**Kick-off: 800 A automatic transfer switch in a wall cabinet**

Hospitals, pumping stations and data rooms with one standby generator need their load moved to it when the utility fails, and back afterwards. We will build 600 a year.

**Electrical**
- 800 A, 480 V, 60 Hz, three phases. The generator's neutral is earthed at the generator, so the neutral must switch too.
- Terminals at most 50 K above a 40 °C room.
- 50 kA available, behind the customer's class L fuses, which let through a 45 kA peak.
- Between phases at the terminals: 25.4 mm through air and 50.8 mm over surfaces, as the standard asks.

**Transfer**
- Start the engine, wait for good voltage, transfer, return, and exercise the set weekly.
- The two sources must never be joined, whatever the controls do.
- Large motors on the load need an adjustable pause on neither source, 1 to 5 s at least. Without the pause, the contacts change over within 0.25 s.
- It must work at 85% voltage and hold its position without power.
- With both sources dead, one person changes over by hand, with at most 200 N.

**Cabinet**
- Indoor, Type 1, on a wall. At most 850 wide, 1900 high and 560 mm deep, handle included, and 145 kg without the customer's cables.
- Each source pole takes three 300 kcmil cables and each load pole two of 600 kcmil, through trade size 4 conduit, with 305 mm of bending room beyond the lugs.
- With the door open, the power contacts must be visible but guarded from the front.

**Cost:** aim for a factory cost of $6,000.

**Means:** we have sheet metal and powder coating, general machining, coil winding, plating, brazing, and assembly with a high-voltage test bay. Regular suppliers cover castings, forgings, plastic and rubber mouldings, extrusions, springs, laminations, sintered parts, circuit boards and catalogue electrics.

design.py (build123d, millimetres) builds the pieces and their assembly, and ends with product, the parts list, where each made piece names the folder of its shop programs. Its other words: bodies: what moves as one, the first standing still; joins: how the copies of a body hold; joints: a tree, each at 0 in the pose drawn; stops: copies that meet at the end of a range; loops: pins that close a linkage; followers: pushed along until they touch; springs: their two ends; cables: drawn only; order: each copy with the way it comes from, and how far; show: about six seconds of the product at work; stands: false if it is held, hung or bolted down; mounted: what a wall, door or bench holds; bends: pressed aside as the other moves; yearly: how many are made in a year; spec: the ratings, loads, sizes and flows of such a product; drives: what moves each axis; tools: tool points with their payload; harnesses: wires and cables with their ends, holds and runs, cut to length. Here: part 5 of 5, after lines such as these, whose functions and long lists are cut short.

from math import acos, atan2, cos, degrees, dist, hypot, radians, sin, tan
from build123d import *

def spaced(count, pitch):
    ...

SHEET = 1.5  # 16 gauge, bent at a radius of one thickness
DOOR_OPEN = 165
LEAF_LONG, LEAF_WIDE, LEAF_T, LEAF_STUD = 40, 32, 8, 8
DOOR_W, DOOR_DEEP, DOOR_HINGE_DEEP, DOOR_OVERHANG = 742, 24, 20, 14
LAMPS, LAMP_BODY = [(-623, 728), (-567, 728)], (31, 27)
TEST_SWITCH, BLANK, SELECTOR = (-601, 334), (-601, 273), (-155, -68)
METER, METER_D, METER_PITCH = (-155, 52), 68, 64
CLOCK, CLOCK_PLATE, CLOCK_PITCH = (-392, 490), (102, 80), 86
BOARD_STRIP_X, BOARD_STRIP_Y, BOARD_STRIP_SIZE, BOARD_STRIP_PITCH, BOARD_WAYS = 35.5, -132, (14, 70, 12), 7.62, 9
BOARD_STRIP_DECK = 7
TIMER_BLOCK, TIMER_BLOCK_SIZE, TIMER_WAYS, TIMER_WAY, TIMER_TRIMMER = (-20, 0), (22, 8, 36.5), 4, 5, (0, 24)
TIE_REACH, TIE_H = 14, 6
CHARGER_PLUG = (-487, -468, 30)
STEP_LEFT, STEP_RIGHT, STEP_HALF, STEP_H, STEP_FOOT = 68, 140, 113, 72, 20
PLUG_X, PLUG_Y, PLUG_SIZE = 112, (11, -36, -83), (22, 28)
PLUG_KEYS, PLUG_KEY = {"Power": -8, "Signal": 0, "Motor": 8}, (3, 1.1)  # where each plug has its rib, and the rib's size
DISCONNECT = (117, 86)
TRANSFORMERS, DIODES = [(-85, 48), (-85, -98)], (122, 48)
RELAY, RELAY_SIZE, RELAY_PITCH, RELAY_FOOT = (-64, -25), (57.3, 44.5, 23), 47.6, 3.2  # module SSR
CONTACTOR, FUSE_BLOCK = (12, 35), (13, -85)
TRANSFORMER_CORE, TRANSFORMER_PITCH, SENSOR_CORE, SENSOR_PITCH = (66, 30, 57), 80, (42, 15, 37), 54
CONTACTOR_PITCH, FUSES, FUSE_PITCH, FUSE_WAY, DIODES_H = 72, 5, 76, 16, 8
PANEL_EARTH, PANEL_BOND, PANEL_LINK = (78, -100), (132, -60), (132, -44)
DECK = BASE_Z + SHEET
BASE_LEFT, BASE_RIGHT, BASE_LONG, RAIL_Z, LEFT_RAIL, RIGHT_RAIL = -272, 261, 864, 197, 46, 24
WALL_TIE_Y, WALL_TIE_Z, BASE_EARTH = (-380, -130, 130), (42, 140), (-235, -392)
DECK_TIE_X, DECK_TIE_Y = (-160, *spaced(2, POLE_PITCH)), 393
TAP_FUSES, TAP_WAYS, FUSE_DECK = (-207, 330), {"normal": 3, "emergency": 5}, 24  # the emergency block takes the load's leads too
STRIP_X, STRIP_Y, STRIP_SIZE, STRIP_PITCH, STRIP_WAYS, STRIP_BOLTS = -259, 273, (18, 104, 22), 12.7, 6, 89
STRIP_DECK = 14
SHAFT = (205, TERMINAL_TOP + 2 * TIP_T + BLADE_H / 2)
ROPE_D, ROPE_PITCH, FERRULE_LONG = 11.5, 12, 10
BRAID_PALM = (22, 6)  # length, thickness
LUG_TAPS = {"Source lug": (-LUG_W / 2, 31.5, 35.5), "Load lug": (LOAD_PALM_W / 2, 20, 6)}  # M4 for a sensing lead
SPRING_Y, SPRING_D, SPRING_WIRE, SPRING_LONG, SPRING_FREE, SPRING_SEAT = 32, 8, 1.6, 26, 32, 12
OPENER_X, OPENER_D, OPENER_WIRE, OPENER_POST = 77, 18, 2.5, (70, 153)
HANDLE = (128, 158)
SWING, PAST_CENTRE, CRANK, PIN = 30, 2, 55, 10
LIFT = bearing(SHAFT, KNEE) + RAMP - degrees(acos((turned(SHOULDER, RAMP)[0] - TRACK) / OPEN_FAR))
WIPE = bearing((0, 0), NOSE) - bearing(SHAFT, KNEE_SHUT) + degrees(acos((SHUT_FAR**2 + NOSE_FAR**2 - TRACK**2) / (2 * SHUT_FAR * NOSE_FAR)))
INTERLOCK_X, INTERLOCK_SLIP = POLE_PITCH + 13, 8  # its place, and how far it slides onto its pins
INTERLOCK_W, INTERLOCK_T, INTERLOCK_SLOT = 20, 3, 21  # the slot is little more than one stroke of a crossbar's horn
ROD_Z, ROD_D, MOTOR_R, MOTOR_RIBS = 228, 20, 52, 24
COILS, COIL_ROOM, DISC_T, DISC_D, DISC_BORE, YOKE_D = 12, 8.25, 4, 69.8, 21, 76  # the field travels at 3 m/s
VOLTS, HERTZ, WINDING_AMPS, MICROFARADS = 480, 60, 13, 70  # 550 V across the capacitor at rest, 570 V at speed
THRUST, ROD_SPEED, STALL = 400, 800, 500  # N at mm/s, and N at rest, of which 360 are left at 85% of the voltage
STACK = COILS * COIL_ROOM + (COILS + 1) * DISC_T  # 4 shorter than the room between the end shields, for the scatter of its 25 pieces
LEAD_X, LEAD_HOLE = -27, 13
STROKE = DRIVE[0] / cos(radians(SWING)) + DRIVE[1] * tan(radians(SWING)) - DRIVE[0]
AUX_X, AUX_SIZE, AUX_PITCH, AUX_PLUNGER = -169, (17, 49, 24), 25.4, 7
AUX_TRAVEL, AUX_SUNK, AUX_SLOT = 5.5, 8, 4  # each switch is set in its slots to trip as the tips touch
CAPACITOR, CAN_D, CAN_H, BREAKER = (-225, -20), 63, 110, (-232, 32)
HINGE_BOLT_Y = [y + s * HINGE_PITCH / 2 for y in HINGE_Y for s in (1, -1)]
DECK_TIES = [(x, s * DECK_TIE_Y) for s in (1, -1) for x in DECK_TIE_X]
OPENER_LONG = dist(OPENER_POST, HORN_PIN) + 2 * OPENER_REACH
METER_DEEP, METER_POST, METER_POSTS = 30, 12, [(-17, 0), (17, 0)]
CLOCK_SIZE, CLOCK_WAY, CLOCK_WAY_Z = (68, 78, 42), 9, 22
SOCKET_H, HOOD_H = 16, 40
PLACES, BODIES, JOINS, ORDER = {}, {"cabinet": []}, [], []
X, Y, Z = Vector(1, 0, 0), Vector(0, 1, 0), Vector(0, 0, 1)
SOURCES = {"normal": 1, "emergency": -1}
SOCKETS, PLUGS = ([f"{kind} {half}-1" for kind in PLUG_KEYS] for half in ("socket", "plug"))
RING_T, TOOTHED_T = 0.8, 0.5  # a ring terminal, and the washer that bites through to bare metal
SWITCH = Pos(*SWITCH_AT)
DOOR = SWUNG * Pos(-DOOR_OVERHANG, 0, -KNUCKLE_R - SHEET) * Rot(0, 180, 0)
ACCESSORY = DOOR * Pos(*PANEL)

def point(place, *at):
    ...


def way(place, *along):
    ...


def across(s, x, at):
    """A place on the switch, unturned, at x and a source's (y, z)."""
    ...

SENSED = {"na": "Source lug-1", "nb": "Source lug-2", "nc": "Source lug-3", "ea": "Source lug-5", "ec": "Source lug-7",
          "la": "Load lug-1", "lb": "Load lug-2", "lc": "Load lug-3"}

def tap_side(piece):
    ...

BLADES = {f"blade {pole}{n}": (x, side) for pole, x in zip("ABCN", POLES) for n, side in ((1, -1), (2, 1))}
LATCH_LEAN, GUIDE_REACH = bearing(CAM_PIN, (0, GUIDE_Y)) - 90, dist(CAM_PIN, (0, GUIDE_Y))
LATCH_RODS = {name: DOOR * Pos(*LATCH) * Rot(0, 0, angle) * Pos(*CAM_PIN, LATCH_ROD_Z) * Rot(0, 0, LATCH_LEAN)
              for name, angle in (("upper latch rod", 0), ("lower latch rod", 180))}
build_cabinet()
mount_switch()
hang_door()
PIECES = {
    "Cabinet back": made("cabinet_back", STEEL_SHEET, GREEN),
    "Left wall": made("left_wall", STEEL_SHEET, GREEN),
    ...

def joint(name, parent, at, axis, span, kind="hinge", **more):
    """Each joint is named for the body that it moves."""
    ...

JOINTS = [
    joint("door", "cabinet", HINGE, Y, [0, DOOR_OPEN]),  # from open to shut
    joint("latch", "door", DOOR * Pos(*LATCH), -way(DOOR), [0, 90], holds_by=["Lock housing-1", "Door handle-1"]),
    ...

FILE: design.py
STOPS = [{"joint": "door", "at": 0, "between": ["Hinge leaf-1", "Hinge fork-1"]},
         {"joint": "door", "at": DOOR_OPEN, "between": ["Door-1", "Right wall-1"]}]
LOOPS = [{"type": "slot", "between": [name, "door"], "at": point(at, 0, GUIDE_REACH, 0), "axis": way(DOOR), "along": way(at, 0, 1, 0)}
         for name, at in LATCH_RODS.items()]
FOLLOWERS, SPRINGS, ROPES = [], [], []


def link_source(n, name, s):
    """The rod pushes a handle, its roller turns the crossbar, and the blades give way on their springs once the tips touch."""
    handle, crossbar, plunger = (f"{name} {part}" for part in ("handle", "crossbar", "plunger"))
    JOINTS.extend([joint(handle, "cabinet", across(s, 0, HANDLE), X * -s, [0, SWING]),
                   joint(crossbar, "cabinet", across(s, 0, SHAFT), X * -s, [0, LIFT + 1.5 * WIPE]),  # its room; the roller turns it by LIFT + WIPE
                   joint(plunger, "cabinet", PLACES["Auxiliary plunger"][n - 1], -Z, [0, AUX_TRAVEL], "slide")])
    STOPS.extend({"joint": handle, "at": at, "between": [f"Knee pin-{2 * n}", "Frame plate-1"]} for at in (0, SWING))
    STOPS.append({"joint": "rod", "at": -s * STROKE, "between": [f"Drive pin-{n}", f"Handle-{n}"]})  # its buffer slows it first
    FOLLOWERS.extend([{"joint": handle, "between": [f"Handle-{n}", f"Drive pin-{n}"], "pushed": True},
                      {"joint": crossbar, "between": [f"Toggle cam-{2 * n}", f"Toggle roller-{n}"], "pushed": True},
                      {"joint": plunger, "between": [f"Auxiliary plunger-{n}", f"Auxiliary finger-{n}"], "toward": -1}])
    start, end = (point(PLACES["Opening spring"][n - 1], 0, 0, far) for far in (0, OPENER_LONG))
    SPRINGS.append({"copy": f"Opening spring-{n}", "from": ["cabinet", start], "to": [crossbar, end]})
    for copy, label in enumerate(BLADES, len(BLADES) * (n - 1)):
        blade = f"{name} {label}"
        spring = PLACES["Contact spring"][copy]
        JOINTS.append(joint(blade, crossbar, PLACES["Contact blade"][copy], X * s, [0, 1.5 * WIPE]))  # its room; it gives way by WIPE
        STOPS.append({"joint": blade, "at": 0, "between": [f"Contact blade-{copy + 1}", f"Crossbar-{n}"]})
        FOLLOWERS.append({"joint": blade, "between": [f"Blade tip-{copy + 1}", f"Contact tip-{copy // 2 + 1}"], "toward": -1})
        SPRINGS.append({"copy": f"Contact spring-{copy + 1}", "from": [blade, spring.position], "to": [crossbar, point(spring, 0, 0, SPRING_LONG)]})
        head, foot, side = PLACES["Braid head"][copy], PLACES["Braid foot"][copy], BLADES[label][1]
        ROPES.extend({"d": ROPE_D, "finish": "copper",
                      "through": [[blade, point(head, 0, -FERRULE_LONG, k), way(head, 0, -1, 0)],
                                  ["cabinet", point(foot, -side * k, BRAID_PALM[0] / 2 + FERRULE_LONG, ROPE_PITCH / 2), way(foot, 0, -1, 0)]]}
                     for k in spaced(2, ROPE_PITCH))


link_source(1, "normal", 1)
link_source(2, "emergency", -1)
JOINTS.append(joint("interlock bar", "cabinet", across(0, INTERLOCK_X, OPENER_POST), Y, [0, INTERLOCK_SLOT], "slide"))
STOPS.extend({"joint": "interlock bar", "at": at, "between": ["Interlock bar-1", "Spring post-1"]} for at in (0, INTERLOCK_SLOT))
FOLLOWERS.append({"joint": "interlock bar", "between": ["Interlock bar-1", "Interlock pin-1"], "toward": -1})


# ================================================================ Wiring
# Every lead from a lug runs sleeved and by itself to a class CC fuse of 6 A beside the block; all other 480 V wiring lies behind these.
# Normal and emergency source, 480 V: phases A and C through plug 1 to the contactor (23 A for 0.15 s) and, both fused at 0.25 A, to a transformer each.
# Two more transformers sense B to C and A to B of the normal source, so all three of its line voltages are watched.
# Motor: contactor, disconnect switch, transition relay, plug 3, capacitor and thermal breaker. The winding that is fed directly sets the direction.
# Control, 24 V 1.6 A: either transformer feeds the board, which reads key, clock and timer, and works lamps, contactor coils and the engine's start contact.
# Auxiliary switches, through plug 2: each drops its contactor coil and lights its lamp once its source is closed.
# The coil then freewheels through the diode bridge for 35 ms or more, in which the motor presses the toggle home.
# Should one fail to trip, the board ends the pulse after 0.5 s.
# The board reads them on the coil lines. As the old source opens, the timer turns the transition relay (24 V 12 mA) off, which stops the motor
# within 12 ms: the rod runs 12 past the middle at most, where 22.7 would close the other source. The contactor is off while the timer clamps DELAY.
# The bypass switch on the timer's board keeps that relay on and DELAY free, so the motor drives straight through the middle.
# Load, 480 V: three phases through plug 1 to the selector and voltmeter.
# Earth: bar and lug, cabinet, and through six masked studs the base; from there by a bolted strap to the motor frame, and by wire through plug 1 to the accessory panel,
# its cover and the door. A bolted bond of AWG10 crosses the hinge beside the plugs' leads, and earths door and panel with the plugs out too.
def end(frame, copy, by, at, out, row=Z, **more):
    return {"on": copy, "by": by, "at": point(frame, *at), "out": way(frame, *out), "row": way(frame, *row), **more}


def strip(piece, n, by, z, out, count, pitch):
    frame = PLACES[piece][n - 1]
    return end(frame, f"{piece}-{n}", by, (0, 0, z), out, Z, pins={str(k): point(frame, 0, y, z) for k, y in enumerate(spaced(count, pitch), 1)})


def fuse_row(piece, side):
    return end(PLACES[piece][0], f"{piece}-1", "ferrule", (0, 26 * side, FUSE_DECK + SHEET), Z, X, pitch=FUSE_WAY)


def hold(frame, at, along, **more):
    return {"at": point(frame, *at), "along": way(frame, *along).normalized(), **more}


def tie(piece, n, bundle, **more):
    saddle = 0 if piece == "Push-in tie mount" else TIE_REACH
    return hold(PLACES[piece][n - 1], (saddle, 0, TIE_H + bundle / 2), Y, tie=f"{piece}-{n}", **more)


def run(frame, *via, **more):
    return {"via": [point(frame, *v) if isinstance(v, tuple) else v for v in via], **more}


def wires(size, amps, *chains):
    """Each chain names a net and the terminals that it visits in turn."""
    return [[net, a, b, size, amps] for net, *stops in map(str.split, chains) for a, b in zip(stops, stops[1:])]


BLACK, WHITE, RED, YELLOW, EARTH = (f"AWG16 600 V {colour}" for colour in ("black", "white", "red", "yellow", "green-yellow"))
BOND = "AWG10 600 V flex green"
TIED = {"cover": "white ties"}

DOOR_HARNESS = {
    "name": "Door", "after": "Charger plug-1",
    "ends": {
        **{f"lamp{n}": end(DOOR * Pos(*at), f"Lamp block-{n}", "spade 4.8", (0, -8, 18), Z, X, pitch=9) for n, at in enumerate(LAMPS, 1)},
        "key": end(DOOR * Pos(*TEST_SWITCH), "Test switch-1", "ferrule", (12.5, 0, 36), X, Y, pitch=8),
        "clock": end(DOOR * Pos(*CLOCK), "Exercise clock-1", "ferrule", (0, -CLOCK_SIZE[1] / 2, CLOCK_WAY_Z), -Y, X, pitch=CLOCK_WAY),
        **{name: strip("Board terminal strip", n, "ring M3", BOARD_STRIP_DECK, X, BOARD_WAYS, BOARD_STRIP_PITCH) for n, name in enumerate("ab", 1)},
        "timer": end(PLACES["Timer terminals"][0], "Timer terminals-1", "ferrule", (0, -4, TIMER_BLOCK_SIZE[2] - 5), -Y, X, pitch=TIMER_WAY),
        **{f"meter{n}": end(DOOR * Pos(*METER), "Voltmeter-1", "ring M4", (*at, METER_DEEP), X * s) for n, at, s in zip((1, 2), METER_POSTS, (-1, 1))},
        "selector": end(DOOR * Pos(*SELECTOR), "Selector switch-1", "ferrule", (35, 0, 43), X, Y, pitch=4),
        **{f"t{n}": end(ACCESSORY * Pos(*at), f"Control transformer-{n}", "spade 4.8", (0, 29 * s, 32), Y * s, X, pitch=9)
           for n, at, s in zip((1, 2), TRANSFORMERS, (-1, 1))},
        **{f"t{n + 2}": end(at, f"Sensing transformer-{n}", "spade 4.8", (0, 0, SENSOR_CORE[2]), Z, X, pitch=9) for n, at in enumerate(PLACES["Sensing transformer"], 1)},
        **{name: end(PLACES["Transition relay"][0], "Transition relay-1", by, (x, 0, RELAY_SIZE[2]), Z, Y, pitch=25)
           for name, by, x in (("gate", "spade 4.8", -12), ("relay", "spade 6.3", 12))},
        "diodes": end(ACCESSORY * Pos(*DIODES), "Diode bridge-1", "spade 6.3", (-9, 0, SHEET + DIODES_H), Z, Y, pitch=9),
        **{name: end(ACCESSORY * Pos(*CONTACTOR), "Reversing contactor-1", "ferrule", (0, 29 * s, 34), Y * s, X, pitch=11) for name, s in (("kin", -1), ("kout", 1))},
        "fin": fuse_row("Fuse block", 1), "fout": fuse_row("Fuse block", -1),
        "s1": end(ACCESSORY * Pos(*DISCONNECT), "Disconnect switch-1", "screw", (-10, 0, STEP_H - 22), -X, Y, pitch=16),
        **{f"j{n}": end(ACCESSORY, copy, "lead", (PLUG_X, y, STEP_H - 14), -Z, Y, pitch=3) for n, copy, y in zip((1, 2, 3), SOCKETS, PLUG_Y)},
        "pe": end(ACCESSORY, "Toothed washer M4-2", "ring M4", (*PANEL_EARTH, SHEET + TOOTHED_T), Y),
        "cover": end(PLACES["Toothed washer M5"][1], "Toothed washer M5-2", "ring M5", (0, 0, TOOTHED_T), Y),
        "charger": end(DOOR, "Charger plug-1", "Mega-Fit 2x2", CHARGER_PLUG, Y, X, drawn="Charger plug-1"),
    },
    "holds": {
        **{f"tie{n}": tie("Tie mount", n, bundle) for n, bundle in enumerate((9, 9, 12, 15, 16, 16, 8, 16, 16), 1)},
        **{name: hold(DOOR, at, along) for name, at, along in (
            ("at key", (-520, 414, 16), (5, -1, 0)), ("at board", (-192, 412, 16), X),
            ("at timer", (-48, 165, 12), (1, -9, 0)), ("at meter", (-50, 5, 12), (-1, -9, 0)))},
        **{name: hold(ACCESSORY, at, along) for name, at, along in (("box1", (5, 102, 20), X), ("box2", (86, -15, 18), -Y), ("box3", (5, -28, 56), -X))},
    },
    "runs": [
        ["lamp1", 105, "tie1"], ["lamp2", 100, "tie1"], ["key", 115, "at key"], ["clock", 105, "tie3"], ["a", 63, "at board"], ["b", 63, "at board"],
        run(DOOR, "timer", 180, (-140, 228, 60), (-95, 205, 45), "at timer"),
        run(DOOR, "meter1", 220, (-205, 35, 30), (-165, 2, 30), (-95, 15, 30), "at meter"), ["meter2", 100, "at meter"], ["selector", 120, "at meter"],
        run(DOOR, "tie1", 150, "tie2", 125, "at key", 210, (-392, 400, 14), "tie3", 135, "at board", 240, (-140, 420, 16), (-72, 400, 14), "tie4",
            145, "at timer", 165, "at meter", 58, "tie5", 135, "tie9", 180, "tie6",
            175, (-190, -342, 20), (-240, -325, 35), "tie8", 155, (-322, -390, 18), "box1", **TIED),
        run(DOOR, "tie8", 170, (-365, -345, 14), "tie7", 190, (-484, -362, 20), "charger", **TIED),
        run(ACCESSORY, "box1", 185, (70, 88, 20), (88, 25, 18), "box2", 100, "box3", **TIED),
        run(ACCESSORY, "cover", 210, (-132, 166, 16), (-85, 172, 24), (-42, 140, 16), "box1"),
        ["kout", 39, "box1"], ["s1", 115, "box1"], ["t3", 125, "box1"], ["j1", 59, "box2"], ["j2", 57, "box2"], ["j3", 95, "box2"], ["pe", 80, "box2"],
        ["kin", 40, "box3"], ["fin", 45, "box3"], ["fout", 100, "box3"], ["t1", 115, "box3"], ["t2", 115, "box3"], ["t4", 140, "box3"],
        ["gate", 100, "box3"], ["relay", 70, "box3"], ["diodes", 145, "box1"],
    ],
    "wires": [
        *wires(BLACK, 2.8, "NA j1.1 kin.1 fin.1", "NC j1.3 kin.2 fin.3", "EA j1.4 kin.3 fin.4", "EC j1.5 kin.4 fin.5",
               "M1 kout.1 j3.1", "M2 kout.3 j3.3", "MC kout.2 s1.1 kout.4", "MD s1.2 relay.1", "MS relay.2 j3.2"),
        *wires(BLACK, 0.1, "NB j1.2 fin.2", "NAF fout.1 t1.1 t4.1", "NBF fout.2 t4.2 t3.1", "NCF fout.3 t1.2 t3.2", "EAF fout.4 t2.1", "ECF fout.5 t2.2",
               "LA j1.6 selector.1", "LB j1.7 selector.2", "LC j1.8 selector.3", "BX b.1 t3.3", "AX a.9 t4.3", "V1 selector.4 meter1.1", "V2 selector.5 meter2.1"),
        *wires(BLACK, 1.6, "NX1 b.2 t1.3 charger.1", "EX1 b.4 t2.3"),
        *wires(WHITE, 1.6, "NX2 b.3 t1.4 charger.2", "EX2 b.5 t2.4"),
        *wires(BLACK, 0.3, "+24V key.1 clock.1 a.7 timer.1 gate.1 j2.1", "0V lamp1.1 lamp2.1 clock.2 a.1 timer.2", "N_GOOD a.2 lamp1.2", "E_GOOD a.3 lamp2.2",
               "TEST a.4 key.2", "RETRANSFER a.5 key.3", "EXERCISE a.6 clock.3", "DELAY a.8 timer.3", "K1 b.6 kout.5", "K2 b.7 kout.6",
               "RUN timer.4 gate.2", "E_ON j2.3 lamp2.3", "N_OFF j2.4 kin.5 diodes.1", "E_OFF j2.5 kin.6 diodes.3"),
        *wires(WHITE, 0.3, "N_ON j2.2 lamp1.3", "0V timer.2 t3.4 t4.4 diodes.2"),
        *wires(YELLOW, 2, "START1 b.8 j2.6", "START2 b.9 j2.7"),
        *wires(BLACK, 2, "BAT+ charger.3 j2.8", "BAT- charger.4 j2.9"),
        *wires(EARTH, 0, "PE j1.9 pe.1 cover.1"),
    ],
}

DOOR_BOND = {
    "name": "Door bond",
    "ends": {"panel": end(ACCESSORY, "Toothed washer M4-3", "ring M4", (*PANEL_BOND, SHEET + TOOTHED_T), X),
             "hinge": end(DOOR, "Hinge stud-8", "ring M6", (-DOOR_OVERHANG - LEAF_STUD, HINGE_BOLT_Y[-1], TOOTHED_T + 1.6), -X)},
    "runs": [run(DOOR, "panel", 225, (-118, -640, 8), (-117, -683, 8), (-87, -736, 8), "hinge")],
    "wires": wires(BOND, 0, "PE panel.1 hinge.1"),
}

CABINET_BOND = {
    "name": "Cabinet bond",
    "ends": {"door": end(ACCESSORY, "Toothed washer M4-4", "ring M4", (*PANEL_LINK, SHEET + TOOTHED_T), X),
             "cabinet": end(PLACES["Toothed washer M6"][0], "Toothed washer M6-1", "ring M6", (0, 0, TOOTHED_T), Y)},
    "holds": {"bond tie": tie("Wall tie mount", 2, 4.6)},
    "runs": [run(Pos(), "door", 590, (-400, -590, 570), (-335, -600, 550), (-298, -605, 460), (-325, -595, 320), "bond tie", 72, "cabinet")],
    "wires": wires(BOND, 0, "PE door.1 cabinet.1"),
}

def sensing_ring(copy):
    piece, n = copy.split("-")
    return end(PLACES[piece][int(n) - 1], copy, "ring M4", LUG_TAPS[piece], -Z if piece == "Source lug" else -Y, tap_side(piece))


def tap_leads(name, taps, bundles, runs):
    """The only wires ahead of the fuses. They lie on mounts, clear of the base's edges."""
    first = len(WALL_TIE_Y) + 1 + DECK_TIES.index((DECK_TIE_X[0], SOURCES[name] * DECK_TIE_Y))
    return {"name": f"{name.title()} taps", "after": "Screw M4x20-4",
            "ends": {**{tap: sensing_ring(SENSED[tap]) for tap in taps}, "fuses": fuse_row(f"{name.title()} tap fuses", SOURCES[name])},
            "holds": {f"deck{k + 1}": tie("Push-in tie mount", first + k, bundle) for k, bundle in enumerate(bundles)},
            "runs": [run(SWITCH, *via, cover="sleeve") for via in runs],
            "wires": wires("AWG14 600 V black", 2.8, *[f"{tap.upper()}_TAP {tap}.1 fuses.{n}" for n, tap in enumerate(taps, 1)])}


TAPS = {"normal": ["na", "nb", "nc"], "emergency": ["ea", "ec", "la", "lb", "lc"]}
NORMAL_TAPS = tap_leads("normal", TAPS["normal"], (9, 8, 5), [
    ("na", 115, "deck1"), ("nb", 110, "deck2"), ("nc", 110, "deck3", 100, "deck2", 120, "deck1", 185, (-192, 393, 60), (-200, 385, 110), "fuses")])
EMERGENCY_TAPS = tap_leads("emergency", TAPS["emergency"], (11, 7, 5), [
    ("la", 44, "deck1"), ("lb", 150, (-50, -388, 38), (-80, -386, 26), "deck1"), ("lc", 130, (45, -388, 37), (15, -387, 26), "deck2"),
    ("ea", 200, (-55, -412, 75), (-55, -412, 42), (-78, -408, 26), "deck1"),
    ("ec", 180, (135, -410, 75), (135, -408, 42), (112, -401, 26), "deck3", 100, "deck2", 120, "deck1", 215, (-195, -393, 65), (-203, -385, 125), "fuses")])


SWITCH_HARNESS = {
    "name": "Switch", "after": "Screw M4x20-4",
    "ends": {
        **{f"p{n}": end(PLACES[f"{kind} plug"][0], f"{kind} socket-1", "Mega-Fit 2x6", (22, 0, SOCKET_H + HOOD_H - 13), X, Y, drawn=f"{kind} plug-1", keyed="by the place of its rib")
           for n, kind in enumerate(PLUG_KEYS, 1)},
        **{name: fuse_row(f"{name.title()} tap fuses", -s) for name, s in SOURCES.items()},
        **{f"aux{n}": end(PLACES["Auxiliary switch"][n - 1], f"Auxiliary switch-{n}", "spade 6.3", (0, 0, -AUX_SIZE[2]), -Z, Y, pitch=14) for n in (1, 2)},
        **{f"tb{n}": strip("Terminal strip", n, "fork", STRIP_DECK, -X, STRIP_WAYS, STRIP_PITCH) for n in (1, 2)},
        "cap": end(PLACES["Motor capacitor"][0], "Motor capacitor-1", "spade 6.3", (0, -CAN_D / 2 - 1.5, CAN_H - 1), -Y, X, pitch=16),
        "breaker": end(PLACES["Motor breaker"][0], "Motor breaker-1", "spade 6.3", (15, 0, -26), X, Y),
        "pe": end(SWITCH, "Toothed washer M5-1", "ring M5", (*BASE_EARTH, DECK + TOOTHED_T), -Y),
    },
    "holds": {
        "wall": tie("Wall tie mount", 1, 17, after="@switch"),
        "foot": hold(SWITCH, (-290, -480, 60), (1, 1, -1)),
        **{f"out{n}": hold(SWITCH, (BASE_LEFT - 6, y, WALL_TIE_Z[1]), Y, tie="Switch base-1") for n, y in enumerate(WALL_TIE_Y, 1)},
        **{f"in{n}": tie("Push-in tie mount", n, bundle) for n, bundle in enumerate((15, 13, 9), 1)},
    },
    "runs": [
        run(Pos(), "p1", 570, (-385, -535, 605), (-335, -570, 540), (-300, -580, 455), (-325, -550, 320), "wall", **TIED),
        run(Pos(), "p2", 575, (-385, -555, 620), (-335, -570, 560), (-290, -580, 460), (-320, -550, 320), "wall", **TIED),
        run(Pos(), "p3", 600, (-380, -595, 615), (-330, -590, 555), (-296, -592, 460), (-322, -560, 320), "wall", **TIED),
        run(Pos(), "wall", 175, "foot", **TIED),
        run(SWITCH, "foot", 140, "out1", 260, "out2", 270, "out3", **TIED),
        run(SWITCH, "foot", 120, (-260, -445, 45), "in1", 260, "in2", 262, "in3", **TIED),
        run(SWITCH, "normal", 245, (-215, 290, 100), (-240, 240, 85), "in3", **TIED), run(SWITCH, "emergency", 235, (-215, -295, 105), (-255, -280, 80), "in1", **TIED),
        ["pe", 110, "foot"], ["tb2", 125, "out1"], run(SWITCH, "tb1", 175, (-298, 225, 200), (-292, 175, 155), "out3"),
        run(SWITCH, "aux2", 215, (-170, -195, 50), "in2", **TIED), run(SWITCH, "aux1", 190, (-170, 195, 50), "in3", **TIED),
        run(SWITCH, "breaker", 195, (-185, 10, 38), (-220, -60, 38), "in2"), ["cap", 180, "in2"],
    ],
    "wires": [
        *wires(BLACK, 2.8, "NA p1.1 normal.1", "NC p1.3 normal.3", "EA p1.4 emergency.1", "EC p1.5 emergency.2", "M1 p3.1 cap.1", "M2 p3.3 cap.2", "MS p3.2 breaker.1"),
        *wires(BLACK, 0.1, "NB p1.2 normal.2", "LA p1.6 emergency.3", "LB p1.7 emergency.4", "LC p1.8 emergency.5"),
        *wires(BLACK, 0.3, "+24V p2.1 aux2.1 aux1.1", "N_OFF p2.4 aux1.3", "E_OFF p2.5 aux2.3"),
        *wires(WHITE, 0.3, "N_ON p2.2 aux1.2", "E_ON p2.3 aux2.2"),
        *wires(YELLOW, 2, "START1 p2.6 tb2.1", "START2 p2.7 tb2.2"),
        *wires(BLACK, 2, "BAT+ p2.8 tb1.1", "BAT- p2.9 tb1.2"),
        *wires(EARTH, 0, "PE p1.9 pe.1"),
    ],
}

MOTOR_LEADS = {
    "name": "Motor leads", "after": "Screw M4x20-4",
    "ends": {"motor": end(SWITCH, f"Stator coil-{COILS}", "lead", (LEAD_X + 0.3, STACK / 2 - DISC_T, ROD_Z), Y, Z, pitch=3),
             "can": end(PLACES["Motor capacitor"][0], "Motor capacitor-1", "spade 6.3", (CAN_D / 2 + 1.5, 0, CAN_H - 1), X, Y, pitch=16),
             "reset": end(PLACES["Motor breaker"][0], "Motor breaker-1", "spade 6.3", (15, 0, -12), X, Y)},
    "holds": {"leads": hold(SWITCH, (-136, 2, 176), (-3, -1, -1))},
    "runs": [run(SWITCH, "motor", 206, (-30, 91, ROD_Z), (-48, 98, 226), (-63, 80, 216), (-51, 55, 198), (-65, 35, 186), "leads", cover="sleeve"),
             ["can", 52, "leads"], ["reset", 158, "leads"]],
    "wires": wires(RED, 1.8, "M1 can.1 motor.1") + wires(WHITE, 1.8, "M2 can.2 motor.2") + wires(BLACK, 2.8, "MB reset.1 motor.3"),
}

product = {
    "name": "Automatic transfer switch, 800 A, 480 V",
    "yearly": 600,
    "pieces": PIECES,
    "bodies": BODIES,
    "joins": JOINS,
    "joints": JOINTS,
    "stops": STOPS,
    "loops": LOOPS,
    "followers": FOLLOWERS,
    "springs": SPRINGS,
    "cables": ROPES,
    "bends": [[f"Rod buffer-{n}", f"Rod bush-{n}"] for n in (1, 2)],
    "drives": [{"joint": "rod", "by": ["Stator coil-1", "Rod sleeve-1"], "rated": THRUST, "peak": STALL, "speed": ROD_SPEED, "brake": False}],  # all 12 coils, in pulses only
    "harnesses": [DOOR_HARNESS, DOOR_BOND, CABINET_BOND, NORMAL_TAPS, EMERGENCY_TAPS, SWITCH_HARNESS, MOTOR_LEADS],
    "order": ORDER,
    "show": [{"move": {"rod": STROKE}, "seconds": 0.6}, {"move": {"test key": 45}, "seconds": 0.3},
             {"move": {"rod": -STROKE}, "seconds": 1.2}, {"move": {"rod": 0, "test key": 0}, "seconds": 0.6},
             {"move": {"door": DOOR_OPEN}, "seconds": 1.4}, {"move": {"latch": 90, "selector": 90}, "seconds": 0.5},
             {"move": {"latch": 0, "selector": 0}, "seconds": 0.5}, {"move": {"door": 0}, "seconds": 1.4}],
    "stands": False,
    "mounted": ["Cabinet back-1"],
    "spec": {"grams": 135000,
             "volts": VOLTS, "amps": 800, "hz": HERTZ, "cooling": "natural convection",
             "ka": 50, "watts_lost": 250,  # estimates, the first behind the customer's class L fuses that let through a crest of 45 kA at most
             "ip": "IP20",  # Type 1, with the door shut and conduits in their holes
             "mates": [["Source lug-1", "lug M8"], ["Weld stud-7", "stud M8"],
                       ["Door-1", "22 mm hole", point(DOOR, *BLANK, -SHEET), -way(DOOR)]],
             "swap": {"pull": Z, "grip": "Switch base-1", "release": "the grip guard, the clear covers, the power cables, three plugs and six M8 nuts", "live": False, "tools": True},
             "work": [{"drive": "rod", "by": "motor", "out": f"{name} crossbar", "travel": 22, "newtons": 45000, "rated": THRUST} for name in SOURCES]},
}
